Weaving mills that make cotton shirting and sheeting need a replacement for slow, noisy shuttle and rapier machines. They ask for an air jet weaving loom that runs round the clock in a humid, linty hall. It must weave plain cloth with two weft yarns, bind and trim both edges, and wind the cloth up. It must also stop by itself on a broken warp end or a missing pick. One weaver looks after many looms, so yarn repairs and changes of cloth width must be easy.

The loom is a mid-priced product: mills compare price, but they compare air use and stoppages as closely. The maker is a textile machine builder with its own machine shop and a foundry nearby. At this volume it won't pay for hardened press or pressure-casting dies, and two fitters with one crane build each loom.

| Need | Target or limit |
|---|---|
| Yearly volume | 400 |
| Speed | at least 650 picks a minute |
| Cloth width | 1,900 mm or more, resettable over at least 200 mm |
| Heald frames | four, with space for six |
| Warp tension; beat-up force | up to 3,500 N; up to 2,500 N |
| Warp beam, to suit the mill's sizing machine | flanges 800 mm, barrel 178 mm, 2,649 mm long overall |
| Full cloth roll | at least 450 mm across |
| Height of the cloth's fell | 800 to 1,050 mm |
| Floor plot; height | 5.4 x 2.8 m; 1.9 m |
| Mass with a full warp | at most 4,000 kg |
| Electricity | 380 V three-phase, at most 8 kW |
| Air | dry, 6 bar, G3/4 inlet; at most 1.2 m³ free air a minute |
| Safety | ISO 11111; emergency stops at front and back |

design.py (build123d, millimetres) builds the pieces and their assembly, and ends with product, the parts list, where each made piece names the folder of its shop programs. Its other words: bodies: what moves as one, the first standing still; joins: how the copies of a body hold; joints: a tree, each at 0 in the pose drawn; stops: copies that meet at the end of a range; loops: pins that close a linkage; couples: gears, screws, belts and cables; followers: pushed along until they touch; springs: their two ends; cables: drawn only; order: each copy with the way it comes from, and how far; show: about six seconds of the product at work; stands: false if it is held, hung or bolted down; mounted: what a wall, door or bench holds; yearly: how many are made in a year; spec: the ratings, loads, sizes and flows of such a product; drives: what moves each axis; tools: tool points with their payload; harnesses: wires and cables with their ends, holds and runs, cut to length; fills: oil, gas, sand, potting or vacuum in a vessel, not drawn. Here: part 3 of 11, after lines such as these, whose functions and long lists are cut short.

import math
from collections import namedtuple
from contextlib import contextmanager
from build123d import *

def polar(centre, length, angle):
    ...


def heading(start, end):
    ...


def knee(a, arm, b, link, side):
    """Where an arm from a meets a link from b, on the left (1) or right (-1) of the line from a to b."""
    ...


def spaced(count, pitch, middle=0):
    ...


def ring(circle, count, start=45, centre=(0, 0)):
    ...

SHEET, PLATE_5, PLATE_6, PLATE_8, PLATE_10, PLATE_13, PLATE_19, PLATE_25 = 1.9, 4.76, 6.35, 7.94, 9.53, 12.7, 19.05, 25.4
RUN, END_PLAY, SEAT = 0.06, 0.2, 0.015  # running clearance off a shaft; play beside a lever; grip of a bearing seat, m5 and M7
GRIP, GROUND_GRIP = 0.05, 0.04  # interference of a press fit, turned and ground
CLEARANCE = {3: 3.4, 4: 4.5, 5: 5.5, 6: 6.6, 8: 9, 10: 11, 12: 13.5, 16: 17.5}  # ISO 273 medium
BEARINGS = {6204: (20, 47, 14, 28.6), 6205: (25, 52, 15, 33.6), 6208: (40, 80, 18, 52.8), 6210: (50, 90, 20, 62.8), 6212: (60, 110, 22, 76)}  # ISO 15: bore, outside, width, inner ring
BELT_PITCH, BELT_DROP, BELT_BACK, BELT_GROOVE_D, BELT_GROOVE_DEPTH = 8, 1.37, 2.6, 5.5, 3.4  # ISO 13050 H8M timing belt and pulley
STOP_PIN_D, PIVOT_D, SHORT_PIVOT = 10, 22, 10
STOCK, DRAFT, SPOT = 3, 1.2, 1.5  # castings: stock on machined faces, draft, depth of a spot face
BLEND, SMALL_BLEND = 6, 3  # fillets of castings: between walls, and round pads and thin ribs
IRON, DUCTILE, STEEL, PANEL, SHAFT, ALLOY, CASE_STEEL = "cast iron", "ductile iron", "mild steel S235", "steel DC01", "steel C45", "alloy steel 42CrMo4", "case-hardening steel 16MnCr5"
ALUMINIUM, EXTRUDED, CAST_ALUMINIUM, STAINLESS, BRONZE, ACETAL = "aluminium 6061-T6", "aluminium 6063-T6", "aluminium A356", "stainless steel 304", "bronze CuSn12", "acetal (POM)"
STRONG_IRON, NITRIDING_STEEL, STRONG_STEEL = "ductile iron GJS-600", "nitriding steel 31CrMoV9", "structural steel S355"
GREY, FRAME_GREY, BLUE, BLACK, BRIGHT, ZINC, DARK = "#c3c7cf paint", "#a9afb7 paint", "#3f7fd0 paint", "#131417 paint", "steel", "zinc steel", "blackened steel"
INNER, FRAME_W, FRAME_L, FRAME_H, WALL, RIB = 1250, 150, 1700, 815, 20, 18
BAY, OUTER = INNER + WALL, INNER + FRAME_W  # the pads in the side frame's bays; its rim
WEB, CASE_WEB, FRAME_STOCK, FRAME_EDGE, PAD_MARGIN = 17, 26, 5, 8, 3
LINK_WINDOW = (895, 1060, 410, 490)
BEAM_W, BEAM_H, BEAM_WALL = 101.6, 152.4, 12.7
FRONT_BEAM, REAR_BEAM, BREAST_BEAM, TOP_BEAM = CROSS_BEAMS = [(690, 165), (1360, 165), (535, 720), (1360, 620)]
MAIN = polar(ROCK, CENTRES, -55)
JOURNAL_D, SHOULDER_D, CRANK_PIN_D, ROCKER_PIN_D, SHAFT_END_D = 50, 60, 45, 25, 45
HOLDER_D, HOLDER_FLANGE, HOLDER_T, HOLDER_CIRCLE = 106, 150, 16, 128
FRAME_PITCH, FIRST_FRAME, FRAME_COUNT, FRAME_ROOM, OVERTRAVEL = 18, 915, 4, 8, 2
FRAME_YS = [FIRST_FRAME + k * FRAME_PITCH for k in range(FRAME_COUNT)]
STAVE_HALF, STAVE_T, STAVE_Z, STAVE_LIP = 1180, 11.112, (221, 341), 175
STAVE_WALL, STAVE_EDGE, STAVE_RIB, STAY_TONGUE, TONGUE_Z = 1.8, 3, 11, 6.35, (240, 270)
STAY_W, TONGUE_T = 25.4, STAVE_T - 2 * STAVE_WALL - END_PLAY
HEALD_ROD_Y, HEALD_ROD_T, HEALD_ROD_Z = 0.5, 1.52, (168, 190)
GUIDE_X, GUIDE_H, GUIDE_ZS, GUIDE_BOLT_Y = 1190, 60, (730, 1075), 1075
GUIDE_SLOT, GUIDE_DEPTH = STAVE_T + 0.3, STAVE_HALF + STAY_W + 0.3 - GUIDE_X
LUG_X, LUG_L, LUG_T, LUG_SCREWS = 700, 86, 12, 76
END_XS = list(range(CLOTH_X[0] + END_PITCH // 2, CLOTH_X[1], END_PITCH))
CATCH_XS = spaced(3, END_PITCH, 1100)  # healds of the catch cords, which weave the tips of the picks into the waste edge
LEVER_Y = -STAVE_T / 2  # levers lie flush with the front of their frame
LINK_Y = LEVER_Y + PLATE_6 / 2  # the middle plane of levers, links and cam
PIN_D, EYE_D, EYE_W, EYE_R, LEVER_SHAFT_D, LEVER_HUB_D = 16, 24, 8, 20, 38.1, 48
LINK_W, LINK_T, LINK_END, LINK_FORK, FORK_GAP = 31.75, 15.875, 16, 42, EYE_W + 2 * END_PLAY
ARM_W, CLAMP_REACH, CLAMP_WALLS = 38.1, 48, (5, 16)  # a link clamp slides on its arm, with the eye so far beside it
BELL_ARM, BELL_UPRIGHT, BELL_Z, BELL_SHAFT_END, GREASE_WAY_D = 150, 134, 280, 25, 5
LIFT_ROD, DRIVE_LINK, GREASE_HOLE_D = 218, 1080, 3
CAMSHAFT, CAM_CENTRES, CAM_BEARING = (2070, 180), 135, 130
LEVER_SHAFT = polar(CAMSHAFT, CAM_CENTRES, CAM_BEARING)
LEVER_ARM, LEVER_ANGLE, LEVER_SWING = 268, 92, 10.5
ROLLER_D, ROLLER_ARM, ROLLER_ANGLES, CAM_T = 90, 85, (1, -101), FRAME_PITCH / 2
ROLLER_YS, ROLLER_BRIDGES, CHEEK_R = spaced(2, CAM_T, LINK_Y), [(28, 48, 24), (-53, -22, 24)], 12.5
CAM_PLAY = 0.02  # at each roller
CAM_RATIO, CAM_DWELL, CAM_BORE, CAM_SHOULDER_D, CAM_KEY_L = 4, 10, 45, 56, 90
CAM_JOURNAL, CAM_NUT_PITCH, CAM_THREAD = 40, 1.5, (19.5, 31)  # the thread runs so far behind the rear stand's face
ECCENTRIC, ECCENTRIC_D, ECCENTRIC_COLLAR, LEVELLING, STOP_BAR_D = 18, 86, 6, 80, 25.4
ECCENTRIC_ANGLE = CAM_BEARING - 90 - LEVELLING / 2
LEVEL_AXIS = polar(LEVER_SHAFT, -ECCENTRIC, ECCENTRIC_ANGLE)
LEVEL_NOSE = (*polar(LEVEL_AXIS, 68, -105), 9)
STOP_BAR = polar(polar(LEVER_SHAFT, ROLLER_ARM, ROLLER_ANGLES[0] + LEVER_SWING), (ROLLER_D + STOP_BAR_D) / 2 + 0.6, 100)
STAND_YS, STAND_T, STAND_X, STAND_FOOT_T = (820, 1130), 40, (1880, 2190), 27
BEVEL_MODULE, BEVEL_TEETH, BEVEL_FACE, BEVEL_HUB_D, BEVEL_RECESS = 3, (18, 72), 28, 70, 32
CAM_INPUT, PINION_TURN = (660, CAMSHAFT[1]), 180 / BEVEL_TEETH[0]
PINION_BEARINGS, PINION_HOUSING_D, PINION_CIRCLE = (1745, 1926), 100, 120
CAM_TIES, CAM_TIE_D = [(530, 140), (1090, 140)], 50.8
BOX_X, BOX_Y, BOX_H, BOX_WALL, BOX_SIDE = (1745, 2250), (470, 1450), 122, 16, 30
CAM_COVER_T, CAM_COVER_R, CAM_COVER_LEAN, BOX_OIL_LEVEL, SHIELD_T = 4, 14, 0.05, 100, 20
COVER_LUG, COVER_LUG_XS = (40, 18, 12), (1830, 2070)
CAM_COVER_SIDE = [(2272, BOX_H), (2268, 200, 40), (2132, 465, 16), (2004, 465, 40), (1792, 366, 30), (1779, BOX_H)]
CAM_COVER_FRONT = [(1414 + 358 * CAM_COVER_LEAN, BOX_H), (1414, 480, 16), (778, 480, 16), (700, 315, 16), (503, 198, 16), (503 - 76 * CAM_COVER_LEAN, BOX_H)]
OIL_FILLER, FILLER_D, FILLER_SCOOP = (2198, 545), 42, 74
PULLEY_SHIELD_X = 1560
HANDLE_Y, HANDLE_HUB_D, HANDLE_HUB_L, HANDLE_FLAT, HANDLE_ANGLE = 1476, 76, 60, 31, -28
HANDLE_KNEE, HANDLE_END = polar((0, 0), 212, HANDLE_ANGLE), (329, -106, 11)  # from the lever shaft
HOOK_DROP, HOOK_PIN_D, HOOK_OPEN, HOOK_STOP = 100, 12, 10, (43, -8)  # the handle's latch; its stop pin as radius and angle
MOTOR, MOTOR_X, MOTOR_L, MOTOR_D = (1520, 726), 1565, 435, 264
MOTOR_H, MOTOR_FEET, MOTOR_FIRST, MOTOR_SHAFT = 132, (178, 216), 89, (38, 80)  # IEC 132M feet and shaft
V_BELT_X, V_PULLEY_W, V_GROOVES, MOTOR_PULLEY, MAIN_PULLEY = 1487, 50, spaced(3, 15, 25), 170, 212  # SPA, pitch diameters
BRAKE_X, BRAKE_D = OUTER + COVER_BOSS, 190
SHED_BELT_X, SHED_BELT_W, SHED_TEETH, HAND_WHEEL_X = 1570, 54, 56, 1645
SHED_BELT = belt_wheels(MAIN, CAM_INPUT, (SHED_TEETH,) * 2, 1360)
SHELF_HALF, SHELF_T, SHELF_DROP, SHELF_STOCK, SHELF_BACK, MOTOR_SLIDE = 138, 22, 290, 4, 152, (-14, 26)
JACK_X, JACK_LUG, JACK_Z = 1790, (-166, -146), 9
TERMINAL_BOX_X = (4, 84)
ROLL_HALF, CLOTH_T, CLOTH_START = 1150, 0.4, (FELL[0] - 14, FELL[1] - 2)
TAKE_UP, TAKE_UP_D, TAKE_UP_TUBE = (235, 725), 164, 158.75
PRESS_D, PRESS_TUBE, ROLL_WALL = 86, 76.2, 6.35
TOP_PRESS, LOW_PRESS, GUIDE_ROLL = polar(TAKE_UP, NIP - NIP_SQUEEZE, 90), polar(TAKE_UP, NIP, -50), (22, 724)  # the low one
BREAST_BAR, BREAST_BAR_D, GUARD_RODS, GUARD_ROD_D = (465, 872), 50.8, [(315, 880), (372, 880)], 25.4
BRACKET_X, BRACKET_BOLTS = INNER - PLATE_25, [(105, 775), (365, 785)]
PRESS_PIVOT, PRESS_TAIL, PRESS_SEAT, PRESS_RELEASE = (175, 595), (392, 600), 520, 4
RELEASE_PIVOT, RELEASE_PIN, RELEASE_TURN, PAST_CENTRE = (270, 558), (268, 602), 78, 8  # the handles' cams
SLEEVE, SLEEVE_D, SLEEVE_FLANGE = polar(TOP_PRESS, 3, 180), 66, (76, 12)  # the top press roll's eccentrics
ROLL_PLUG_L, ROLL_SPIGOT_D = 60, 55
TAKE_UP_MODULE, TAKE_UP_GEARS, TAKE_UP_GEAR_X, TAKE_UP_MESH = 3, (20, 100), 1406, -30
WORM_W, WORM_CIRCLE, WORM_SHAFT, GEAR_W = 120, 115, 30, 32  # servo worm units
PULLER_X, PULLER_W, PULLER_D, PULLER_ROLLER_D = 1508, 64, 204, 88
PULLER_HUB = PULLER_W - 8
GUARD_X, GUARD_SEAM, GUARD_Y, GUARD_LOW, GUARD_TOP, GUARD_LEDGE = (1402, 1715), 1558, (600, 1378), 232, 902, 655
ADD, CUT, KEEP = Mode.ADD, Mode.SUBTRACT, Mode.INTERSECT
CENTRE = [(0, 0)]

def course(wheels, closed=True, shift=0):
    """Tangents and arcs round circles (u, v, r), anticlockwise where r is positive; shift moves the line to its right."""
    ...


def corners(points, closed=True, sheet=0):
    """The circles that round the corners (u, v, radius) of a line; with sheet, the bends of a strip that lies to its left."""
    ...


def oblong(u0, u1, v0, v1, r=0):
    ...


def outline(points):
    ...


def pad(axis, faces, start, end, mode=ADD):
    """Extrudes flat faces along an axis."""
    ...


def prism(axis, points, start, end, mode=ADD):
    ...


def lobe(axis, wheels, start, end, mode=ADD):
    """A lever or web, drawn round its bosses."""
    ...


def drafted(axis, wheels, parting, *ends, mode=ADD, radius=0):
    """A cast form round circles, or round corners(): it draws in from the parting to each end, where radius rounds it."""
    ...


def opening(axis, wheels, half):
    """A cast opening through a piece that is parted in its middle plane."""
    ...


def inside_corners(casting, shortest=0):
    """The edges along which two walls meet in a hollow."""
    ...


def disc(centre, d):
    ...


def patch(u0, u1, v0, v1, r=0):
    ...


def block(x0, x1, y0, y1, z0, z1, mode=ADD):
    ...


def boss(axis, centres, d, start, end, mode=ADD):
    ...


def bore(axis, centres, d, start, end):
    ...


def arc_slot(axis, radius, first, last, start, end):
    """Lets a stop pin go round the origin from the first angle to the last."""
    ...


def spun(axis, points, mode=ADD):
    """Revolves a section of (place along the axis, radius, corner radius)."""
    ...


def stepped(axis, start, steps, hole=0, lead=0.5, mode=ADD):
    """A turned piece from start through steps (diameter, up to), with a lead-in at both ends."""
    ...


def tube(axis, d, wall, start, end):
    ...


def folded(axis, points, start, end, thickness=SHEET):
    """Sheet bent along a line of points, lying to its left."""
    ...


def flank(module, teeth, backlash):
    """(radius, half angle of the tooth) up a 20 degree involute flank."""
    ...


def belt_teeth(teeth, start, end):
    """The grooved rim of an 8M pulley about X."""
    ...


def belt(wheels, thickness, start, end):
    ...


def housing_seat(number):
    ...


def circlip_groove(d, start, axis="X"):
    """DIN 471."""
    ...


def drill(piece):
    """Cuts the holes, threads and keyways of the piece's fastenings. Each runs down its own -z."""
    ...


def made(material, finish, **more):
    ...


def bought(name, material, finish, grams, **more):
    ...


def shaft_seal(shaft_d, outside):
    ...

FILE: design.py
@made(ALUMINIUM, "aluminium")
def make_side_stay():
    with BuildPart() as part:
        block(0, STAY_W, -STAVE_T / 2, STAVE_T / 2, -STAVE_Z[1], STAVE_Z[1])
        for up in (-1, 1):  # tongues in the staves' chambers
            block(-STAY_TONGUE, 0, -TONGUE_T / 2, TONGUE_T / 2, *(up * z for z in TONGUE_Z))
        drill("Side stay")
    return part.part


@bought("pack of flat steel healds 382 with J hooks", "stainless steel 420", "#55585c paint", 1900)
def make_healds():
    back, top, wire = HEALD_ROD_Y + HEALD_ROD_T + 0.2, HEALD_ROD_Z[1], 4
    eyes = END_XS + CATCH_XS
    gaps = [oblong(a + wire / 2, b - wire / 2, wire - HEALD_ROD_Z[0], HEALD_ROD_Z[0] - wire) for a, b in zip(eyes, eyes[1:])] + [oblong(x - 1, x + 1, -3, 3) for x in eyes]
    ends = eyes[0] - wire / 2, eyes[-1] + wire / 2
    with BuildPart() as part:
        pad("Y", [Face(outline(oblong(*ends, -top, top)).outer_wire(), [Wire.make_polygon([p[:2] for p in gap]) for gap in gaps])], back, back + 2)
        hook = [(back + 2, top), (back + 2, top + 3), (-1.8, top + 3), (-1.8, top - 5), (0.3, top - 5), (0.3, top)]
        pad("X", [outline([(y, s * z) for y, z in hook]) for s in (-1, 1)], *ends)
    return part.part


@bought("heald stop clip", "acetal (POM)", "white plastic", 0.6)
def make_heald_clip():
    with BuildPart() as part:
        block(-6, 6, HEALD_ROD_Y - 2, HEALD_ROD_Y + HEALD_ROD_T + 2.2, HEALD_ROD_Z[0] - 2, STAVE_LIP - 0.5)
        block(-6, 6, HEALD_ROD_Y, HEALD_ROD_Y + HEALD_ROD_T, *HEALD_ROD_Z, CUT)
    return part.part


@made("beech", "#c98f62 paint")
def make_separator():
    """Rides on the top stave, and keeps the neighbouring frames off it."""
    with BuildPart() as part:
        prism("X", [(-8.5, -92), (-7.5, -105), (7.5, -105), (8.5, -92), (8.5, 45), (4, 66), (-4, 66), (-8.5, 45)], -28, 28)
        lobe("X", [(0, -110, STAVE_T / 2), (0, -1, STAVE_T / 2)], -28, 28, CUT)
    return part.part


@made(SHAFT, DARK)
def make_frame_lug():
    """Its blade drops into a lift rod's clamp, at the height that the frame is to have. Origin: under the stave."""
    with BuildPart() as part:
        prism("Y", [(-ARM_W / 2, 0), (-ARM_W / 2, -LUG_L, 6), (ARM_W / 2, -LUG_L, 6), (ARM_W / 2, 0)], LEVER_Y, LEVER_Y + PLATE_6)
        block(-LUG_SCREWS / 2 - 8, LUG_SCREWS / 2 + 8, -STAVE_T / 2, STAVE_T / 2, -LUG_T, 0)
        drill("Frame lug")
    return part.part


@made("UHMW-PE", "#8d9299 plastic")
def make_frame_guide():
    with BuildPart() as part:
        block(0, INNER - GUIDE_X, -14, GUIDE_BOLT_Y - FIRST_FRAME + 16, -GUIDE_H / 2, GUIDE_H / 2)
        pad("Z", [outline(oblong(-1, GUIDE_DEPTH, *spaced(2, GUIDE_SLOT, k * FRAME_PITCH))) for k in range(FRAME_ROOM)], -GUIDE_H, GUIDE_H, CUT)
        drill("Frame guide")
    return part.part


# ---- Pieces: shedding motion
def forked_link(length):
    """Forked over the lever at each end, and so pushed along its own middle."""
    with BuildPart() as part:
        block(-LINK_END, length + LINK_END, *spaced(2, LINK_T, LINK_Y), -LINK_W / 2, LINK_W / 2)
        with BuildSketch():
            with Locations((0, LINK_Y), (length, LINK_Y)):
                SlotOverall(2 * LINK_FORK, FORK_GAP)
        extrude(amount=LINK_W, both=True, mode=CUT)
        bore("Y", [(0, 0), (length, 0)], PIN_D, -LINK_T, LINK_T)
    return part.part


@made(ALUMINIUM, "aluminium")
def make_drive_link():
    return forked_link(DRIVE_LINK)


@made(ALUMINIUM, "aluminium")
def make_tie_link():
    return forked_link(2 * LUG_X)


@made(ALUMINIUM, "aluminium")
def make_lift_rod():
    return forked_link(LIFT_ROD)


@made(CASE_STEEL, BRIGHT)
def make_link_pin():
    """Pressed through both cheeks of a fork; the needles run on its middle."""
    with BuildPart() as part:
        stepped("Y", -LINK_T / 2, [(PIN_D + GROUND_GRIP, LINK_T / 2)], lead=0.4)
    return part.part


@bought("sealed needle bearing 16 x 24 x 8 for shedding levers, full complement", "bearing steel 100Cr6", BRIGHT, 14)
def make_link_bearing():
    with BuildPart() as part:
        stepped("Y", -EYE_W / 2, [(EYE_D + GROUND_GRIP, EYE_W / 2)], PIN_D + GROUND_GRIP + RUN / 2, 0.3)
    return part.part


@made(ALUMINIUM, "aluminium")
def make_link_clamp():
    """Sets the stroke on a cam lever; under a heald frame it couples the lift rod and sets the height. Origin: its eye."""
    near, far = spaced(2, ARM_W + END_PLAY, CLAMP_REACH + END_PLAY / 2)
    with BuildPart() as part:
        prism("Z", oblong(near - CLAMP_WALLS[0], far + CLAMP_WALLS[1], -LINK_T / 2, LINK_T / 2, 1.5), -EYE_R, EYE_R)
        prism("Z", oblong(-EYE_R, near, -EYE_W / 2 + 0.1, EYE_W / 2 - 0.1, 1.5), -EYE_R, EYE_R)
        prism("Z", oblong(near, far, *spaced(2, PLATE_6 + 2 * END_PLAY)), -EYE_R, EYE_R, CUT)
        bore("Y", CENTRE, EYE_D, -EYE_W, EYE_W)
        drill("Link clamp")
    return part.part


def bell_crank(arms):
    eyes = [polar((0, 0), *arm) for arm in arms]
    with BuildPart() as part:
        for eye in eyes:
            lobe("Y", [(0, 0, 38), (*eye, EYE_R)], LEVER_Y, LEVER_Y + PLATE_6)
        bore("Y", eyes, EYE_D, LEVER_Y, LEVER_Y + PLATE_6)
        bore("Y", CENTRE, LEVER_HUB_D, LEVER_Y, LEVER_Y + PLATE_6)
    return part.part


@made(SHAFT, ZINC)
def make_bell_crank_right():
    return bell_crank([(BELL_UPRIGHT, 90), (BELL_ARM, 180), (BELL_ARM, 270)])


@made(SHAFT, ZINC)
def make_bell_crank_left():
    return bell_crank([(BELL_ARM, 180), (BELL_ARM, 270)])


@made(BRONZE, "bronze")
def make_lever_hub():
    """Bush and spacer in one, a frame's pitch long."""
    start = LINK_Y - FRAME_PITCH / 2 + 0.05
    with BuildPart() as part:
        stepped("Y", start, [(LEVER_HUB_D + 6, LEVER_Y), (LEVER_HUB_D + 0.05, start + FRAME_PITCH - 0.1)], LEVER_SHAFT_D + RUN)
    return part.part


GREASE_WAY_END = FRAME_YS[-1] - FRONT_BEAM[0] + 4


def lever_shaft(start, end, first_hub):
    """The levers' hubs lie between its shoulder and a circlip."""
    stepped("Y", start, [(LEVER_SHAFT_D, first_hub - 8), (LEVER_SHAFT_D + 5, first_hub), (LEVER_SHAFT_D, end)], lead=1)
    circlip_groove(round(LEVER_SHAFT_D), first_hub + FRAME_COUNT * FRAME_PITCH, "Y")


@made(SHAFT, BRIGHT)
def make_bell_crank_shaft():
    """Grease goes down its middle, and out under each lever's hub."""
    with BuildPart() as part:
        lever_shaft(-BELL_SHAFT_END, REAR_BEAM[0] - FRONT_BEAM[0] + BELL_SHAFT_END, CAM_START - FRONT_BEAM[0])
        drill("Bell crank shaft")
    return part.part


BLOCK_FOOT, BLOCK_W = FRONT_BEAM[1] + BEAM_H / 2 - BELL_Z, 44


def shaft_block_casting():
    sole, seat = BLOCK_FOOT - STOCK, BLOCK_FOOT + 18 + SPOT
    with BuildPart() as part:
        drafted("Y", corners([(-68, sole), (68, sole), (68, seat), (32, seat, 3), (32, 32, 24), (-32, 32, 24), (-32, seat, 3), (-68, seat)]), 0, -BLOCK_W / 2, BLOCK_W / 2)
        opening("Y", disc((0, 0), LEVER_SHAFT_D - 5), BLOCK_W / 2)
    return part.part


@made(IRON, FRAME_GREY)
def make_shaft_block():
    with BuildPart() as part:
        add(shaft_block_casting())
        split(bisect_by=Plane.XY.offset(BLOCK_FOOT))
        bore("Y", CENTRE, LEVER_SHAFT_D + 0.04, -BLOCK_W, BLOCK_W)
        drill("Shaft block")
    return part.part


def lever_swing(turn):
    """The cam lever's angle when its cam has turned so far: two dwells up and two down in a turn, with harmonic changes between."""
    off = abs((turn + 90) % 180 - 90)
    return LEVER_SWING * math.cos(math.pi * min(max((off - CAM_DWELL / 2) / (90 - CAM_DWELL), 0), 1))


def cam_track(roller_angle):
    """The face that the roller on that arm of the lever sweeps out on the cam."""
    centre = lambda turn: polar(polar((0, 0), CAM_CENTRES, CAM_BEARING + turn), ROLLER_ARM, roller_angle + lever_swing(turn) + turn)
    points = [polar(centre(turn), ROLLER_D / 2 + CAM_PLAY, heading(centre(turn - 0.01), centre(turn + 0.01)) + 90) for turn in range(0, 360, 3)]
    return Face(Wire([Edge.make_spline([Vector(p) for p in points], periodic=True)]))


@made(NITRIDING_STEEL, BRIGHT)
def make_shedding_cam():
    """A pair of plain-weave tracks side by side: one lifts the frame, the other sinks it."""
    with BuildPart() as part:
        for angle, y in zip(ROLLER_ANGLES, ROLLER_YS):
            pad("Y", [cam_track(angle)], *spaced(2, CAM_T, y))
        bore("Y", CENTRE, CAM_BORE + 0.02, *spaced(2, FRAME_PITCH, LINK_Y))
        drill("Shedding cam")
    return part.part


ROLLER_SLOTS = {"Z": oblong(38, 110, *spaced(2, FORK_GAP, ROLLER_YS[0])), "X": oblong(*spaced(2, FORK_GAP, ROLLER_YS[1]), -110, -37)}  # by the axis along which each is sawn


@made(ALLOY, DARK)
def make_cam_lever():
    """Each roller runs between the lever's core and a cheek, which stay clear of the tracks beside it."""
    rollers = [polar((0, 0), ROLLER_ARM, angle) for angle in ROLLER_ANGLES]
    with BuildPart() as part:
        pad("Y", [Rot(0, 0, LEVER_ANGLE) * outline(oblong(0, LEVER_ARM, -ARM_W / 2, ARM_W / 2, 6))], LEVER_Y, LEVER_Y + PLATE_6)
        lobe("Y", [(0, 0, 34), (*polar((0, 0), 160, LEVER_ANGLE), 18)], LEVER_Y, LEVER_Y + PLATE_6)
        for roller, bridge, y in zip(rollers, ROLLER_BRIDGES, ROLLER_YS):
            lobe("Y", [(0, 0, 34), (*roller, CHEEK_R), bridge][::1 if y < LINK_Y else -1], LEVER_Y, LEVER_Y + PLATE_6)
            face = LEVER_Y + PLATE_6 * (y < LINK_Y)
            lobe("Y", [(*roller, CHEEK_R), bridge], face, face + math.copysign(LINK_T, y - LINK_Y))
        for axis, slot in ROLLER_SLOTS.items():
            prism(axis, slot, -ROLLER_D, ROLLER_D, CUT)
        bore("Y", rollers, PIN_D, -FRAME_PITCH, FRAME_PITCH)
        bore("Y", CENTRE, LEVER_HUB_D, LEVER_Y, LEVER_Y + PLATE_6)
    return part.part


@bought("yoke cam roller 16 x 90 x 8 on cylindrical rollers, for shedding motions", "bearing steel 100Cr6", BRIGHT, 370)
def make_cam_roller():
    with BuildPart() as part:
        stepped("Y", -EYE_W / 2, [(ROLLER_D, EYE_W / 2)], PIN_D + GROUND_GRIP - SEAT, 0.15)
    return part.part


CAM_START = FIRST_FRAME + LINK_Y - FRAME_PITCH / 2  # front of the first cam and lever hub
CAM_END = CAM_START + FRAME_COUNT * FRAME_PITCH
STAND_FACES = (STAND_YS[0] + STAND_T / 2, STAND_YS[1] - STAND_T / 2)
CAM_NUT_Y = [STAND_FACES[1] - CAM_INPUT[0] + y for y in CAM_THREAD]
BEVEL_SEAT = STAND_FACES[0] - BEARINGS[6208][2] - CAM_INPUT[0]  # from the apex to the front bearing: the wheel's mounting distance


@made(ALLOY, BRIGHT, threads=[{"male": True, "d": CAM_JOURNAL, "pitch": CAM_NUT_PITCH, "from": [0, CAM_NUT_Y[0], 0], "to": [0, CAM_NUT_Y[1], 0]}])
def make_camshaft():
    """Its nut draws the rear bearing, the spacer and the cams up to the shoulder. Origin: the apex of the bevel pair."""
    y, (thread, end), relief = CAM_INPUT[0], CAM_NUT_Y, (CAM_JOURNAL - 2.3) / 2
    with BuildPart() as part:
        stepped("Y", BEVEL_RECESS + 2, [(CAM_JOURNAL + SEAT, STAND_FACES[0] - y), (50, STAND_FACES[0] - y + 6), (CAM_SHOULDER_D, CAM_START - y), (CAM_BORE, STAND_FACES[1] - y - 1), (CAM_JOURNAL + SEAT, thread), (CAM_JOURNAL, end)], lead=1)
        spun("Y", [(thread - 1.5, relief), (thread, relief), (thread, relief + 2.3), (thread - 6.5, relief + 2.3)], CUT)  # its flank leads the bearing onto its seat
        drill("Camshaft")
    return part.part


@bought("bearing lock nut KM8 M40x1.5, self-locking", SHAFT, DARK, 90, threads=[{"male": False, "d": CAM_JOURNAL, "pitch": CAM_NUT_PITCH, "from": [0, 0, 0], "to": [0, 9, 0]}])
def make_cam_nut():
    with BuildPart() as part:
        stepped("Y", 0, [(50, 1.5), (58, 9)], CAM_JOURNAL)
        pad("Y", [Rot(0, 0, angle) * outline(oblong(26.5, 30, -3, 3)) for angle in range(0, 360, 90)], 0, 9, CUT)
    return part.part


@made(STEEL, DARK)
def make_cam_spacer():
    """Takes the place of the cams that aren't fitted."""
    with BuildPart() as part:
        stepped("Y", 0, [(62, STAND_FACES[1] - CAM_END - 1.5), (52, STAND_FACES[1] - CAM_END)], CAM_BORE + 0.1)
        drill("Cam spacer")
    return part.part


def bevel_gear(teeth, mate):
    """Adds the root cone of a straight bevel gear, about X with the apex at the origin. Returns its heel, and the teeth, one of them on +y."""
    cone = math.atan2(teeth, mate)
    slant = BEVEL_MODULE * teeth / 2 / math.sin(cone)
    back, toe = slant * math.tan(cone), 1 - BEVEL_FACE / slant
    side = flank(BEVEL_MODULE, teeth / math.cos(cone), 0.12 * BEVEL_MODULE)
    side = [(side[0][0] - 1, side[0][1]), *side[-3:]]
    lift = lambda r, w: Vector(slant * math.cos(cone) - (r - back) * math.sin(cone), slant * math.sin(cone) + (r - back) * math.cos(cone), w)
    section = [lift(*polar((0, 0), r, s * a)) for s in (-1, 1) for r, a in side[::-s]]
    tooth = Solid.make_loft([Wire.make_polygon([p * f for p in section]) for f in (toe + 0.004, 0.998)], True)
    heel = lift(back - 1.25 * BEVEL_MODULE, 0)
    spun("X", [(heel.X * toe, 0), (heel.X * toe, heel.Y * toe), (heel.X, heel.Y), (heel.X + 4 * BEVEL_MODULE, heel.Y), (heel.X + 4 * BEVEL_MODULE, 0)])
    return heel, [Rot(360 * k / teeth, 0, 0) * tooth for k in range(teeth)]


@made(CASE_STEEL, BRIGHT)
def make_bevel_wheel():
    """Its long hub stiffens the shaft, and takes the teeth's thrust to the bearing's inner ring."""
    with BuildPart() as part:
        heel, teeth = bevel_gear(*BEVEL_TEETH[::-1])
        stepped("X", heel.X, [(BEVEL_HUB_D, BEVEL_SEAT - 8), (50, BEVEL_SEAT)], lead=0)
        bore("X", CENTRE, 146, 0, BEVEL_RECESS)
        bore("X", CENTRE, CAM_JOURNAL + 0.02, 0, BEVEL_SEAT)
        drill("Bevel wheel")
        add(teeth)
    return part.part


@made(CASE_STEEL, BRIGHT)
def make_bevel_pinion():
    """Cut on the cam box's input shaft. Origin: the apex."""
    with BuildPart() as part:
        heel, teeth = bevel_gear(*BEVEL_TEETH)
        stepped("X", heel.X + 2, [(2 * heel.Y, CAMSHAFT[0] - PINION_BEARINGS[1] - BEARINGS[6208][2]), (40 + SEAT, CAMSHAFT[0] - PINION_BEARINGS[0]), (38, CAMSHAFT[0] - SHED_BELT_X)], lead=1)
        circlip_groove(38, CAMSHAFT[0] - PINION_BEARINGS[0])
        drill("Bevel pinion")
        add(teeth)
    return part.part


@made(IRON, BLACK)
def make_pinion_housing():
    seat = PINION_BEARINGS[1] - BOX_X[0]
    length = seat + BEARINGS[6208][2]
    with BuildPart() as part:
        stepped("X", -12, [(PINION_CIRCLE + 20, 0), (PINION_HOUSING_D - 0.04, BOX_SIDE), (PINION_HOUSING_D - 4, length)], 71, 1)
        bore("X", CENTRE, housing_seat(6208), -12, BEARINGS[6208][2])
        bore("X", CENTRE, housing_seat(6208), seat, length)
        drill("Pinion housing")
    return part.part


@bought("shaft seal DIN 3760 38x80x8", "rubber NBR", "black rubber", 36)
def make_pinion_seal():
    return shaft_seal(38, BEARINGS[6208][1])


@made(SHAFT, BRIGHT)
def make_lever_shaft():
    with BuildPart() as part:
        lever_shaft(0, *(y - STAND_YS[0] + STAND_T / 2 for y in (HANDLE_Y + HANDLE_HUB_L / 2, CAM_START)))
        drill("Lever shaft")
    return part.part


@made(SHAFT, BRIGHT)
def make_eccentric():
    """Turns in its stand, and draws the lever shaft away from the cams. Origin: on the lever shaft, at the stand's inner face."""
    with BuildPart() as part:
        boss("X", [(-ECCENTRIC, 0)], ECCENTRIC_D - RUN, -STAND_T, END_PLAY)
        collar, neck = (-ECCENTRIC, 0, ECCENTRIC_D / 2 + 5), 12
        nose = (*polar(collar, math.dist(LEVEL_AXIS, LEVEL_NOSE[:2]), heading(LEVEL_AXIS, LEVEL_NOSE) - ECCENTRIC_ANGLE), LEVEL_NOSE[2])
        right, left = ((*knee(collar[:2], collar[2] + neck + 0.1, nose[:2], nose[2] + neck + 0.1, side), -neck) for side in (-1, 1))
        lobe("X", [collar, right, nose, left], END_PLAY, ECCENTRIC_COLLAR)
        boss("X", CENTRE, 58, ECCENTRIC_COLLAR, 24)
        bore("X", CENTRE, LEVER_SHAFT_D + 0.02, -STAND_T, 24)
        drill("Eccentric")
    return part.part


@made(SHAFT, BRIGHT)
def make_levelling_bar():
    """As the eccentrics draw the levers off the cams, their upper rollers line up under it."""
    length = STAND_FACES[1] - STAND_FACES[0]
    with BuildPart() as part:
        stepped("Y", -25, [(20.03, 0), (STOP_BAR_D, length), (20.03, length + 25)], lead=1)
    return part.part


@made(STEEL, BLACK)
def make_handle_hub():
    with BuildPart() as part:
        stepped("X", 0, [(HANDLE_HUB_D, HANDLE_HUB_L)], LEVER_SHAFT_D + 0.02)
        split(bisect_by=Plane.XZ.offset(-HANDLE_FLAT))
        drill("Handle hub")
    return part.part


@made(STEEL, BLACK)
def make_levelling_handle():
    """Origin: on the lever shaft."""
    root = [(*polar(polar((0, 0), HANDLE_FLAT, HANDLE_ANGLE), 20, HANDLE_ANGLE + turn), 0) for turn in (90, -90)]
    with BuildPart() as part:
        lobe("Y", [*root, (*HANDLE_KNEE, 17.5), HANDLE_END, (223, -65, -30)], -PLATE_19 / 2, PLATE_19 / 2)
        drill("Levelling handle")
    return part.part


@made(STEEL, BLACK)
def make_levelling_latch():
    """Falls in under a pin of the cam base, and holds the levers against the cams' thrust."""
    jaw, throat, half = -HOOK_DROP - (HOOK_PIN_D + RUN) / 2, HOOK_PIN_D / 2 + 1, PLATE_10 / 2
    with BuildPart() as part:
        lobe("Y", [(0, 0, 22), (54, -12, 19)], -half, half)
        prism("Y", [(throat, 0), (throat, jaw, 2), (-8, jaw), (-8, jaw - 4), (12, jaw - 24, 4), (24, jaw - 24, 8), (24, 0)], -half, half)
        bore("Y", CENTRE, PIVOT_D, -half, half)
        arc_slot("Y", HOOK_STOP[0], HOOK_STOP[1] - HOOK_OPEN, HOOK_STOP[1], -half, half)
    return part.part


STAND_FOOT = 2 * BOX_WALL - CAMSHAFT[1]
STAND_EYE, STAND_BAR = ((x - CAMSHAFT[0], z - CAMSHAFT[1]) for x, z in (LEVEL_AXIS, STOP_BAR))


def cam_stand_casting():
    """Origin: the camshaft."""
    (left, right), sole, half = (x - CAMSHAFT[0] for x in STAND_X), STAND_FOOT - STOCK, STAND_T / 2 + STOCK
    with BuildPart() as part:
        drafted("Y", [(left + 42, sole, 0), (right - 42, sole, 0), (0, 0, 62), (*STAND_BAR, 24), (*STAND_EYE, 60)], 0, -half, half)
        drafted("Y", patch(left, right, sole, STAND_FOOT + STAND_FOOT_T + SPOT), 0, -half, half)
        fillet(inside_corners(part.part), BLEND)
        for centre, d in (((0, 0), 64), (STAND_EYE, ECCENTRIC_D - 2 * STOCK), ((-80, -70), 76)):  # the last lets the oil through
            opening("Y", disc(centre, d), half)
    return part.part


@made(IRON, BLACK)
def make_cam_stand():
    """Carries the camshaft and one eccentric. It has a bearing seat each side of a shoulder, and so serves at either end."""
    shoulder = STAND_T / 2 - BEARINGS[6208][2]
    with BuildPart() as part:
        add(cam_stand_casting())
        block(-300, 300, -STAND_T / 2, STAND_T / 2, STAND_FOOT, 300, KEEP)
        for side in (-1, 1):
            bore("Y", CENTRE, housing_seat(6208), side * shoulder, side * STAND_T)
        for centre, d in (((0, 0), 71), (STAND_EYE, ECCENTRIC_D), (STAND_BAR, 20)):
            bore("Y", [centre], d, -STAND_T, STAND_T)
        drill("Cam stand")
    return part.part


@made(STEEL, BLACK)
def make_cam_box_tie():
    with BuildPart() as part:
        stepped("X", 0, [(CAM_TIE_D, BOX_X[0] - BAY)], lead=1)
        drill("Cam box tie")
    return part.part


# ---- Pieces: cam box
BOX_LUGS = [(BOX_X[0] + 10, 325), (BOX_X[1] - 50, 455), (BOX_X[0] + 50, BOX_Y[1] + 45), (BOX_X[1] - 80, BOX_Y[1] + 45)]
TUB = (BOX_X[0] + BOX_SIDE + 8, BOX_X[1] - BOX_WALL, BOX_Y[0] + 34, BOX_Y[1] - 24)
FILLER_SHELF = (OIL_FILLER[0] - FILLER_SCOOP - 10, BOX_X[1] - 6, BOX_Y[0] + 6, OIL_FILLER[1] + FILLER_SCOOP + 10)
STAND_PADS = [(*STAND_X, y - 25, y + 25) for y in STAND_YS]
RIM_X = CAM_COVER_SIDE[-1][0] - 0.5  # where the machined rim begins


def cam_base_casting():
    """Oil tub with anchor lugs, a rim for the cover and a high wall toward the loom; parted at its sole. Drawn where it stands."""
    (left, right), (front, back), sole, rim = BOX_X, BOX_Y, -FRAME_STOCK, BOX_H + FRAME_STOCK
    wall = left - 11
    with BuildPart() as part:
        drafted("Z", patch(wall, left + BOX_SIDE + 5, front, back), sole, 370)
        prism("X", [(front - 5, sole), (back + 5, sole), (back, BOX_H), (back - 20, 290, 30), (back - 90, 368, 30), (front + 170, 368, 60), (front + 10, 290, 40), (front, BOX_H)], wall, right, KEEP)
        drafted("Z", corners([(wall, front), (right, front, 20), (right, back, 20), (wall, back)]), sole, rim)
        drafted("Z", patch(right - 60, CAM_COVER_SIDE[0][0] + 2, front + 4, back - 4, 20), BOX_H - BOX_WALL, rim)
        fillet(inside_corners(part.part), SMALL_BLEND)
        drafted("Z", patch(PULLEY_SHIELD_X, left, front, front + SHIELD_T), sole, GUARD_LOW - 4)  # shields the input pulley
        for x, y in BOX_LUGS:
            drafted("Z", [(x, y, 44), (x + 24 * (x < left + 40), min(max(y, front + 50), back - 50), 44.5)], sole, 28, radius=3)
        drafted("Z", patch(*TUB, 20), rim, BOX_WALL, mode=CUT, radius=6)
        drafted("Z", patch(*FILLER_SHELF, 20), BOX_H - BOX_WALL, rim)
        for stand_pad in STAND_PADS:
            drafted("Z", patch(*stand_pad, 4), BOX_WALL, 2 * BOX_WALL + FRAME_STOCK)
        fillet(inside_corners(part.part).filter_by_position(Axis.Z, sole, 2 * BOX_WALL).filter_by_position(Axis.X, left, right), BLEND)  # lugs and pads
    return part.part


@made(IRON, BLACK, threads=[{"male": False, "d": FILLER_D, "pitch": 2, "from": [*OIL_FILLER, BOX_H], "to": [*OIL_FILLER, BOX_H - BOX_WALL]}])
def make_cam_base():
    (left, right), (front, back) = BOX_X, BOX_Y
    with BuildPart() as part:
        add(cam_base_casting())
        split(bisect_by=Plane.XY)
        block(RIM_X, right + 50, front, back, BOX_H, FRAME_H, CUT)
        block(left - 50, left, front + SHIELD_T + 1, back + 100, 0, FRAME_H, CUT)
        for stand_pad in STAND_PADS:
            block(*stand_pad, 2 * BOX_WALL, BOX_H, CUT)
        bore("Z", [(x, y - 12 * (y < front)) for x, y in BOX_LUGS], 22, 0, 28)
        bore("Z", [OIL_FILLER], FILLER_D, BOX_H - BOX_WALL, BOX_H)
        bore("X", [CAM_INPUT], PINION_HOUSING_D, left, RIM_X)
        drill("Cam base")
    return part.part


def cam_cover_form(inset):
    """The cover's shape, so far inside its outer face; all its edges are rounded."""
    def section(points):
        edges = course(corners(points, False), False, -CAM_COVER_R)
        feet = [point + way * (60 - point.Y) / way.Y for point, way in ((edges[-1] @ 1, edges[-1] % 1), (edges[0] @ 0, edges[0] % 0))]
        rest = [edges[-1] @ 0, *feet, edges[0] @ 1]
        return [Face(Wire(edges[1:-1] + [Edge.make_line(a, b) for a, b in zip(rest, rest[1:])]))]

    with BuildPart(mode=Mode.PRIVATE) as hump:  # over the input bearing
        pad("Y", section([(1945, BOX_H), (1852, 338, 16), (1794, 330, 16), (1783, BOX_H)]), *BOX_Y)
        pad("X", section([(800, BOX_H), (790, 345, 16), (548, 345, 30), (516, BOX_H)]), *BOX_X, KEEP)
        offset(amount=CAM_COVER_R - inset)
    with BuildPart(mode=Mode.PRIVATE) as form:
        pad("Y", section(CAM_COVER_SIDE), *BOX_Y)
        pad("X", section(CAM_COVER_FRONT), BOX_X[0], BOX_X[1] + 50, KEEP)
        scoop = FILLER_SCOOP + CAM_COVER_R + (400 - BOX_H) * math.tan(math.radians(DRAFT))
        drafted("Z", [(*OIL_FILLER, scoop), (*polar(OIL_FILLER, 150, -60), scoop + 10)], 400, 0, mode=CUT)  # room for the oil can
        body = offset(amount=CAM_COVER_R - inset)
        add(hump.part)
        fillet(new_edges(body, hump.part, combined=form.part), 6 + inset)
    return form.part


LEVER_WINDOW, LEVER_WINDOW_LOW = oblong(1870, 2072, *LINK_WINDOW[:2], 10), 380  # the levers rise through here
CAM_COVER_ARCHES = [("Y", LEVEL_AXIS, 40, (1400, BOX_Y[1])), *(("X", centre, radius, (BOX_X[0], BOX_X[0] + 60)) for centre, radius in ((CAM_INPUT, PINION_HOUSING_D / 2), *((tie, 16) for tie in CAM_TIES)))]


@made("ABS", "#1d2128 plastic")
def make_cam_cover():
    """Drawn where it stands."""
    with BuildPart() as part:
        add(cam_cover_form(0))
        add(cam_cover_form(CAM_COVER_T), mode=CUT)
        split(bisect_by=Plane.XY.offset(BOX_H + END_PLAY))  # it stands on its lugs
        prism("Z", LEVER_WINDOW, LEVER_WINDOW_LOW, FRAME_H, CUT)
        for axis, (u, z), radius, span in CAM_COVER_ARCHES:
            lobe(axis, [(u, z, radius), (u, 0, radius)], *span, CUT)
    return part.part


@made("ABS", "#1d2128 plastic")
def make_cam_cover_lug():
    """Origin: at the foot of the cover's wall."""
    length, width, height = COVER_LUG
    with BuildPart() as part:
        prism("X", [(-width, 0), (0, 0), (height * CAM_COVER_LEAN, height), (-width, height)], -length / 2, length / 2)
        drill("Cam cover lug")
    return part.part


cover_back = lambda z: (CAM_COVER_FRONT[0][0] + 0.5 - (z - BOX_H) * CAM_COVER_LEAN, z)
SHUTTER, SHUTTER_W, FELT_D = [cover_back(LEVEL_AXIS[1] + 62), cover_back(BOX_H), (BOX_Y[1] + 4, BOX_H)], 130, 104
FELT_Y = cover_back(LEVER_SHAFT[1] + FELT_D / 2)[0] + SHEET


@made(PANEL, BLACK)
def make_cam_shutter():
    """Shuts the slot by which the cover drops over the lever shaft."""
    with BuildPart() as part:
        folded("X", SHUTTER, *spaced(2, SHUTTER_W, LEVEL_AXIS[0] + ECCENTRIC / 2))
        lobe("Y", [(*polar(LEVEL_AXIS, ECCENTRIC + 2, ECCENTRIC_ANGLE + turn), LEVER_SHAFT_D / 2 + 4) for turn in (0, LEVELLING)], SHUTTER[0][0], BOX_Y[1], CUT)
        drill("Cam shutter")
    return part.part

@made("felt", "#3a3a3a plastic")
def make_shutter_felt():
    """The handle's hub presses it over the shutter's opening."""
    with BuildPart() as part:
        stepped("Y", 0, [(FELT_D, round(HANDLE_Y - HANDLE_HUB_L / 2 - FELT_Y))], LEVER_SHAFT_D, 0)
    return part.part


@bought("oil filler cap with breather M42x2", "PA6", "black plastic", 110, threads=[{"male": True, "d": FILLER_D, "pitch": 2, "from": [0, 0, 0], "to": [0, 0, -14]}])
def make_oil_filler_cap():
    with BuildPart() as part:
        spun("Z", [(-14, 15), (-14, FILLER_D / 2), (0, FILLER_D / 2), (0, 40), (24, 40, 8), (26, 0), (18, 0), (18, 15)])
        bore("Z", ring(92, 8), 22, 4, 26)
    return part.part


# ---- Pieces: main drive
MOTOR_NAME = "three-phase motor IEC 132M B3, 4 kW, 6 poles, 380 V"


@bought(MOTOR_NAME, IRON, "#b9bdc4 paint", 68000)
def make_main_motor():
    """Origin: the shaft's shoulder; the body lies toward +x."""
    radius, cowl, core = MOTOR_D / 2, 305, 108
    with BuildPart() as part:
        spun("X", [(0, 20), (0, 60), (22, core + 10, 8), (40, core + 10), (40, core), (cowl, core), (cowl, radius), (MOTOR_L - 30, radius, 45), (MOTOR_L, radius - 38, 12), (MOTOR_L, 0), (cowl, 0), (cowl, 20)])
        pad("X", [Rot(0, 0, angle) * outline(oblong(core - 4, radius - 3, -2, 2)) for angle in range(-45, 226, 9)], 45, cowl - 2)
        for y in spaced(2, MOTOR_FEET[1]):
            block(MOTOR_FIRST - 25, MOTOR_FIRST + MOTOR_FEET[0] + 25, y * 0.5, y * 1.2, -MOTOR_H, 16 - MOTOR_H)
            block(MOTOR_FIRST - 25, MOTOR_FIRST + MOTOR_FEET[0] + 25, y * 0.5, y * 0.65, -MOTOR_H, -75)
        prism("Y", oblong(*TERMINAL_BOX_X, -20, 70, 8), 70, radius + 18)  # terminal box, clear of the cabinet
        prism("Z", oblong(*TERMINAL_BOX_X, radius - 36, radius + 18, 4), 70, 74)  # its lid
        pad("X", [Rot(0, 0, angle) * outline(oblong(r, r + 22, -w, w, 2)) for angle in range(0, 360, 20) for r, w in ((32, 3.5), (60, 7))], MOTOR_L - 10, MOTOR_L, CUT)  # fan grille
        bore("X", CENTRE, 44, MOTOR_L - 6, MOTOR_L)
        drill("Main motor")
    return part.part


@bought(MOTOR_NAME, SHAFT, BRIGHT, 3700)
def make_main_motor_shaft():
    with BuildPart() as part:
        stepped("X", -MOTOR_SHAFT[1], [(MOTOR_SHAFT[0], 0), (39.9, 304.8)], lead=1)
        drill("Main motor shaft")
    return part.part


MOTOR_BOLTS = [(MOTOR_X - BAY + MOTOR_FIRST + x, y) for y in spaced(2, MOTOR_FEET[1]) for x in (0, MOTOR_FEET[0])]
SHELF_REACH = MOTOR_BOLTS[1][0] + 30
MOTOR_SLOTS = [oblong(x - 6, x + 6, y - 6 + MOTOR_SLIDE[0], y + 6 + MOTOR_SLIDE[1], 5.5) for x, y in MOTOR_BOLTS]


def motor_bracket_casting():
    """Ribbed shelf, parted at its top."""
    reach, jack, top = SHELF_REACH + STOCK, JACK_X - BAY, STOCK + 1
    with BuildPart() as part:
        for y in (-40, 52):
            drafted("Z", patch(0, reach - 20, y - 11, y + 11), top, -SHELF_DROP)
        prism("Y", [(0, 0), (0, -280), (SHELF_T, -280), (reach - 20, -50), (reach - 20, 0)], -SHELF_HALF, SHELF_HALF, KEEP)
        drafted("Z", patch(-SHELF_T, SHELF_T + 8, -SHELF_HALF, SHELF_HALF), top, -SHELF_DROP)
        split(bisect_by=Plane.YZ.offset(-SHELF_STOCK))
        drafted("Z", corners([(-SHELF_STOCK, -SHELF_HALF), (reach, -SHELF_HALF, 12), (reach, SHELF_BACK, 12), (MOTOR_BOLTS[0][0] - 25, SHELF_BACK, 20), (MOTOR_BOLTS[0][0] - 60, SHELF_HALF, 20), (-SHELF_STOCK, SHELF_HALF)]), top, -SHELF_T)
        fillet(inside_corners(part.part), BLEND)
        drafted("Z", patch(jack - 22, jack + 22, JACK_LUG[0] - SPOT, 20 - SHELF_HALF, 4), top, -SHELF_T)
        drafted("Z", patch(jack - 22, jack + 22, JACK_LUG[0] - SPOT, JACK_LUG[1], 4), top, 26)
    return part.part


@made(IRON, FRAME_GREY)
def make_motor_bracket():
    """The jack screw in its lug slides the motor along the slots."""
    with BuildPart() as part:
        add(motor_bracket_casting())
        split(bisect_by=Plane.YZ)
        split(bisect_by=Plane.YZ.offset(SHELF_REACH), keep=Keep.BOTTOM)
        block(0, FRAME_H, JACK_LUG[1] + 2, SHELF_BACK, 0, SHELF_T, CUT)
        pad("Z", [outline(slot) for slot in MOTOR_SLOTS], -SHELF_T, 0, CUT)
        drill("Motor bracket")
    return part.part


def v_pulley(pitch_d, hole, name):
    """Three SPA grooves, with the hub toward +x."""
    rim = pitch_d / 2 + 2.75
    grooves = [p for x in V_GROOVES for p in ((x - 6.45, rim), (x - 1.7, rim - 13.75), (x + 1.7, rim - 13.75), (x + 6.45, rim))]
    with BuildPart() as part:
        spun("X", [(0, hole / 2 + 0.01), (0, rim), *grooves, (V_PULLEY_W, rim), (V_PULLEY_W, rim - 26), (22, rim - 28, 4), (22, 44, 4), (V_PULLEY_W, 42), (V_PULLEY_W, 38), (V_PULLEY_W + 20, 38), (V_PULLEY_W + 20, hole / 2 + 0.01)])
        drill(name)
    return part.part


@made(IRON, DARK)
def make_motor_pulley():
    return v_pulley(MOTOR_PULLEY, MOTOR_SHAFT[0], "Motor pulley")


@made(IRON, DARK)
def make_main_pulley():
    return v_pulley(MAIN_PULLEY, SHAFT_END_D, "Main pulley")


@bought("banded V-belt 3 x SPA 2050", "rubber CR", "black rubber", 900)
def make_main_belt():
    wheels = lambda up: [(0, 0, MAIN_PULLEY / 2 + up), (math.dist(MAIN, MOTOR), 0, MOTOR_PULLEY / 2 + up)]
    with BuildPart() as part:
        belt(wheels(2.75), 2.5, 3, V_PULLEY_W - 3)
        for x in V_GROOVES:
            belt(wheels(-6), 8.75, x - 3.4, x + 3.4)
    return part.part


def timing_pulley(teeth, width, hole, hub_d, name):
    """8M pulley, with the hub toward +x."""
    with BuildPart() as part:
        belt_teeth(teeth, 0, width)
        boss("X", CENTRE, hub_d, width, width + 18)
        bore("X", CENTRE, hole + 0.02, 0, width + 18)
        drill(name)
    return part.part


def timing_belt(wheels, width):
    with BuildPart() as part:
        belt(wheels, BELT_BACK, 2, width - 2)
    return part.part


@made(SHAFT, DARK)
def make_shedding_pulley():
    return timing_pulley(SHED_TEETH, SHED_BELT_W, SHAFT_END_D, 76, "Shedding pulley")


@made(SHAFT, DARK)
def make_cam_box_pulley():
    return timing_pulley(SHED_TEETH, SHED_BELT_W, 38, 68, "Cam box pulley")


@bought("timing belt 1360-8M-50", "rubber CR", "black rubber", 400)
def make_shedding_belt():
    return timing_belt(SHED_BELT, SHED_BELT_W)


BRAKE_NAME = "spring-set electromagnetic brake 150 N m, 24 V 60 W"


@bought(BRAKE_NAME, STEEL, ZINC, 7500)
def make_brake_magnet():
    with BuildPart() as part:
        stepped("X", 0, [(BRAKE_D, 36)], 70.2, 2)
        drill("Brake magnet")
    return part.part


@bought(BRAKE_NAME, STEEL, DARK, 900)
def make_brake_hub():
    with BuildPart() as part:
        stepped("X", 1, [(70, 54)], SHAFT_END_D + 0.02)
        drill("Brake hub")
    return part.part


@made(IRON, "chrome")
def make_hand_wheel():
    with BuildPart() as part:
        spun("X", [(0, SHAFT_END_D / 2 + 0.01), (0, 38), (18, 38), (18, 42), (26, 43, 3), (26, 75, 3), (18, 77), (18, 98, 11), (45, 98, 11), (45, SHAFT_END_D / 2 + 0.01)])
        drill("Hand wheel")
    return part.part


# ---- Pieces: take-up
@made(STEEL, BRIGHT)
def make_take_up_tube():
    with BuildPart() as part:
        tube("X", TAKE_UP_TUBE, ROLL_WALL, -ROLL_HALF, ROLL_HALF)
    return part.part


@made("rubber NBR", "#6f6460 rubber")
def make_take_up_covering():
    with BuildPart() as part:
        stepped("X", -ROLL_HALF, [(TAKE_UP_D, ROLL_HALF)], TAKE_UP_TUBE, 0)
    return part.part


@made(STEEL, BRIGHT)
def make_roll_plug():
    with BuildPart() as part:
        stepped("X", -ROLL_PLUG_L, [(TAKE_UP_TUBE - 2 * ROLL_WALL, 0)], ROLL_SPIGOT_D, 1)
    return part.part


def take_up_journal(ends, name):
    with BuildPart() as part:
        stepped("X", -ROLL_PLUG_L, [(ROLL_SPIGOT_D, 0), (SHOULDER_D, INNER - HOLDER_T - 2 - ROLL_HALF), (55, INNER + 8 - ROLL_HALF), *[(d, x - ROLL_HALF) for d, x in ends]], lead=1)
        drill(name)
    return part.part


@made(STRONG_STEEL, BRIGHT)
def make_take_up_journal_left():
    return take_up_journal([(JOURNAL_D + SEAT, BAY + 20), (SHAFT_END_D, TAKE_UP_GEAR_X + GEAR_W + 20)], "Take up journal left")


@made(STRONG_STEEL, BRIGHT)
def make_take_up_journal_right():
    return take_up_journal([(JOURNAL_D + SEAT, BAY + 20), (30, PULLER_X + PULLER_HUB)], "Take up journal right")


@made(STEEL, DARK)
def make_press_tube():
    with BuildPart() as part:
        tube("X", PRESS_TUBE, ROLL_WALL, -ROLL_HALF, ROLL_HALF)
    return part.part


@made("rubber NBR", "#ef7a30 rubber")
def make_press_covering():
    with BuildPart() as part:
        stepped("X", -ROLL_HALF, [(PRESS_D, ROLL_HALF)], PRESS_TUBE, 0)
    return part.part


@made(STEEL, BRIGHT)
def make_press_journal():
    shoulder = BRACKET_X + 2 - ROLL_HALF
    with BuildPart() as part:
        stepped("X", -25, [(PRESS_TUBE - 2 * ROLL_WALL, 0), (40, shoulder - 4), (32, shoulder), (25 + SEAT, shoulder + 16)], lead=1)
    return part.part


def roll_seats(side, centres):
    """Seats for 6205 bearings in a plate against the side frame: open toward the roll, with a shoulder behind."""
    floor = 2 + BEARINGS[6205][2] - PLATE_25 / 2
    bore("X", centres, housing_seat(6205), -side * PLATE_25, side * floor)
    bore("X", centres, 44, -PLATE_25, PLATE_25)


def take_up_bracket(side, name):
    """Arches over the take-up roll's bearing, from the guide roll to the breast bar. Origin: its middle plane, over the front foot."""
    half = PLATE_25 / 2
    with BuildPart() as part:
        lobe("X", [(18, 628, 14), (*TAKE_UP, -82), (372, 772, 26), (*BREAST_BAR, 26), (*TOP_PRESS, 42), (45, 790, 30), (*GUIDE_ROLL, 36)], -half, half)
        roll_seats(side, [GUIDE_ROLL])
        bore("X", [SLEEVE], SLEEVE_D, -half, half)
        bore("X", [BREAST_BAR], 25, -half, half)
        bore("X", GUARD_RODS, 16, -half, half)
        bore("X", [(18, 628)], 10, -half, half)
        drill(name)
    return part.part


@made(STEEL, GREY)
def make_take_up_bracket_left():
    return take_up_bracket(-1, "Take up bracket left")


@made(STEEL, GREY)
def make_take_up_bracket_right():
    return take_up_bracket(1, "Take up bracket right")


def cross_bar(d, end_d):
    with BuildPart() as part:
        stepped("X", 2 - INNER, [(end_d, -BRACKET_X), (d, BRACKET_X), (end_d, INNER - 2)], lead=1)
    return part.part


@made(ALLOY, "chrome")
def make_breast_bar():
    return cross_bar(BREAST_BAR_D, 25.03)


@made(SHAFT, "#4b4d52 paint")
def make_guard_rod():
    return cross_bar(GUARD_ROD_D, 16.03)


@made(STEEL, DARK)
def make_press_sleeve():
    """Turned by a tommy bar, the pair sets the top press roll's squeeze, or lifts it 2.6 clear. Origin: the bracket's inner face."""
    (flange_d, flange_t), throw = SLEEVE_FLANGE, math.dist(SLEEVE, TOP_PRESS)
    with BuildPart() as part:
        stepped("X", -flange_t, [(flange_d, 0), (SLEEVE_D - RUN, PLATE_25 - 1)])
        bore("X", [(throw, 0)], housing_seat(6205), -flange_t, 2 + BEARINGS[6205][2])
        bore("X", [(throw, 0)], 44, 0, PLATE_25)
        bore("Y", [(-flange_t / 2, 0)], CLEARANCE[6], -flange_d, 10 - flange_d / 2)
    return part.part


def press_arm(side, name):
    """Swings the low press roll against the take-up roll. Origin: its middle plane, over the front foot."""
    half, (y, z) = PLATE_25 / 2 - END_PLAY, PRESS_TAIL
    with BuildPart() as part:
        lobe("X", PRESS_BOSSES, -half, half)
        prism("X", [(LOW_PRESS[0], z), (y + 16, z), (y + 16, z + 18, 6), (LOW_PRESS[0], z + 55)], -half, half)
        roll_seats(side, [LOW_PRESS])
        bore("X", [PRESS_PIVOT], PIVOT_D, -half, half)
        drill(name)
    return part.part


@made(STEEL, FRAME_GREY)
def make_press_arm_left():
    return press_arm(-1, "Press arm left")


@made(STEEL, FRAME_GREY)
def make_press_arm_right():
    return press_arm(1, "Press arm right")


def pivot_bush(length):
    with BuildPart() as part:
        stepped("Z", 0, [(PIVOT_D - RUN, length), (31, length + 4)], CLEARANCE[12])
    return part.part


@made(BRONZE, "bronze")
def make_long_pivot_bush():
    return pivot_bush(PLATE_25)


@made(BRONZE, "bronze")
def make_short_pivot_bush():
    return pivot_bush(SHORT_PIVOT)


def released(point, angle=PRESS_RELEASE):
    """Where a point of the press arm comes to as that is lowered."""
    return polar(PRESS_PIVOT, math.dist(PRESS_PIVOT, point), heading(PRESS_PIVOT, point) - angle)


@made(STEEL, BLACK)
def make_press_handle():
    """Pushed down, the eccentric wall of its window draws the arm's pin in and carries it past centre. In work the pin floats. The cam is"""
    lowest, r = released(RELEASE_PIN, PRESS_RELEASE - 0.3), STOP_PIN_D / 2 + END_PLAY
    far, near = (math.dist(RELEASE_PIVOT, pin) - END_PLAY for pin in (RELEASE_PIN, lowest))
    first, dead = heading(RELEASE_PIVOT, RELEASE_PIN), heading(RELEASE_PIVOT, lowest) - RELEASE_TURN + PAST_CENTRE
    throw = (far**2 - near**2) / (2 * (near - far * math.cos(math.radians(first - dead))))
    centre, start = polar(RELEASE_PIVOT, -throw, dead), polar(RELEASE_PIVOT, far + 0.5, first)
    end = polar(RELEASE_PIVOT, near - 0.7, dead - PAST_CENTRE)
    with BuildPart() as part:
        lobe("X", [(128, 500, 14), (196, 518, -20), (*RELEASE_PIVOT, 19), (150, 562, 10)], 0, PLATE_10)
        lobe("X", [(*RELEASE_PIVOT, 20), (*end, 13), (*polar(centre, near + throw, dead + 25), 15), (*start, 12)], 0, PLATE_10)
        lobe("X", [(*end, r + 0.8), (*centre, near + throw + r), (*start, r - 0.15), (*polar(RELEASE_PIVOT, near - 1, first - 0.5), r + 0.4), (*RELEASE_PIVOT, r + 2 - near)], 0, PLATE_10, CUT)
        bore("X", [RELEASE_PIVOT], PIVOT_D, 0, PLATE_10)
    return part.part


PRESS_BOSSES = [(*PRESS_PIVOT, 24), (*LOW_PRESS, 37)]


PRESS_SEAT_SCREWS = [(PRESS_TAIL[0] - 22, PRESS_SEAT - PLATE_25 / 2), polar(RELEASE_PIVOT, 30, -37)]
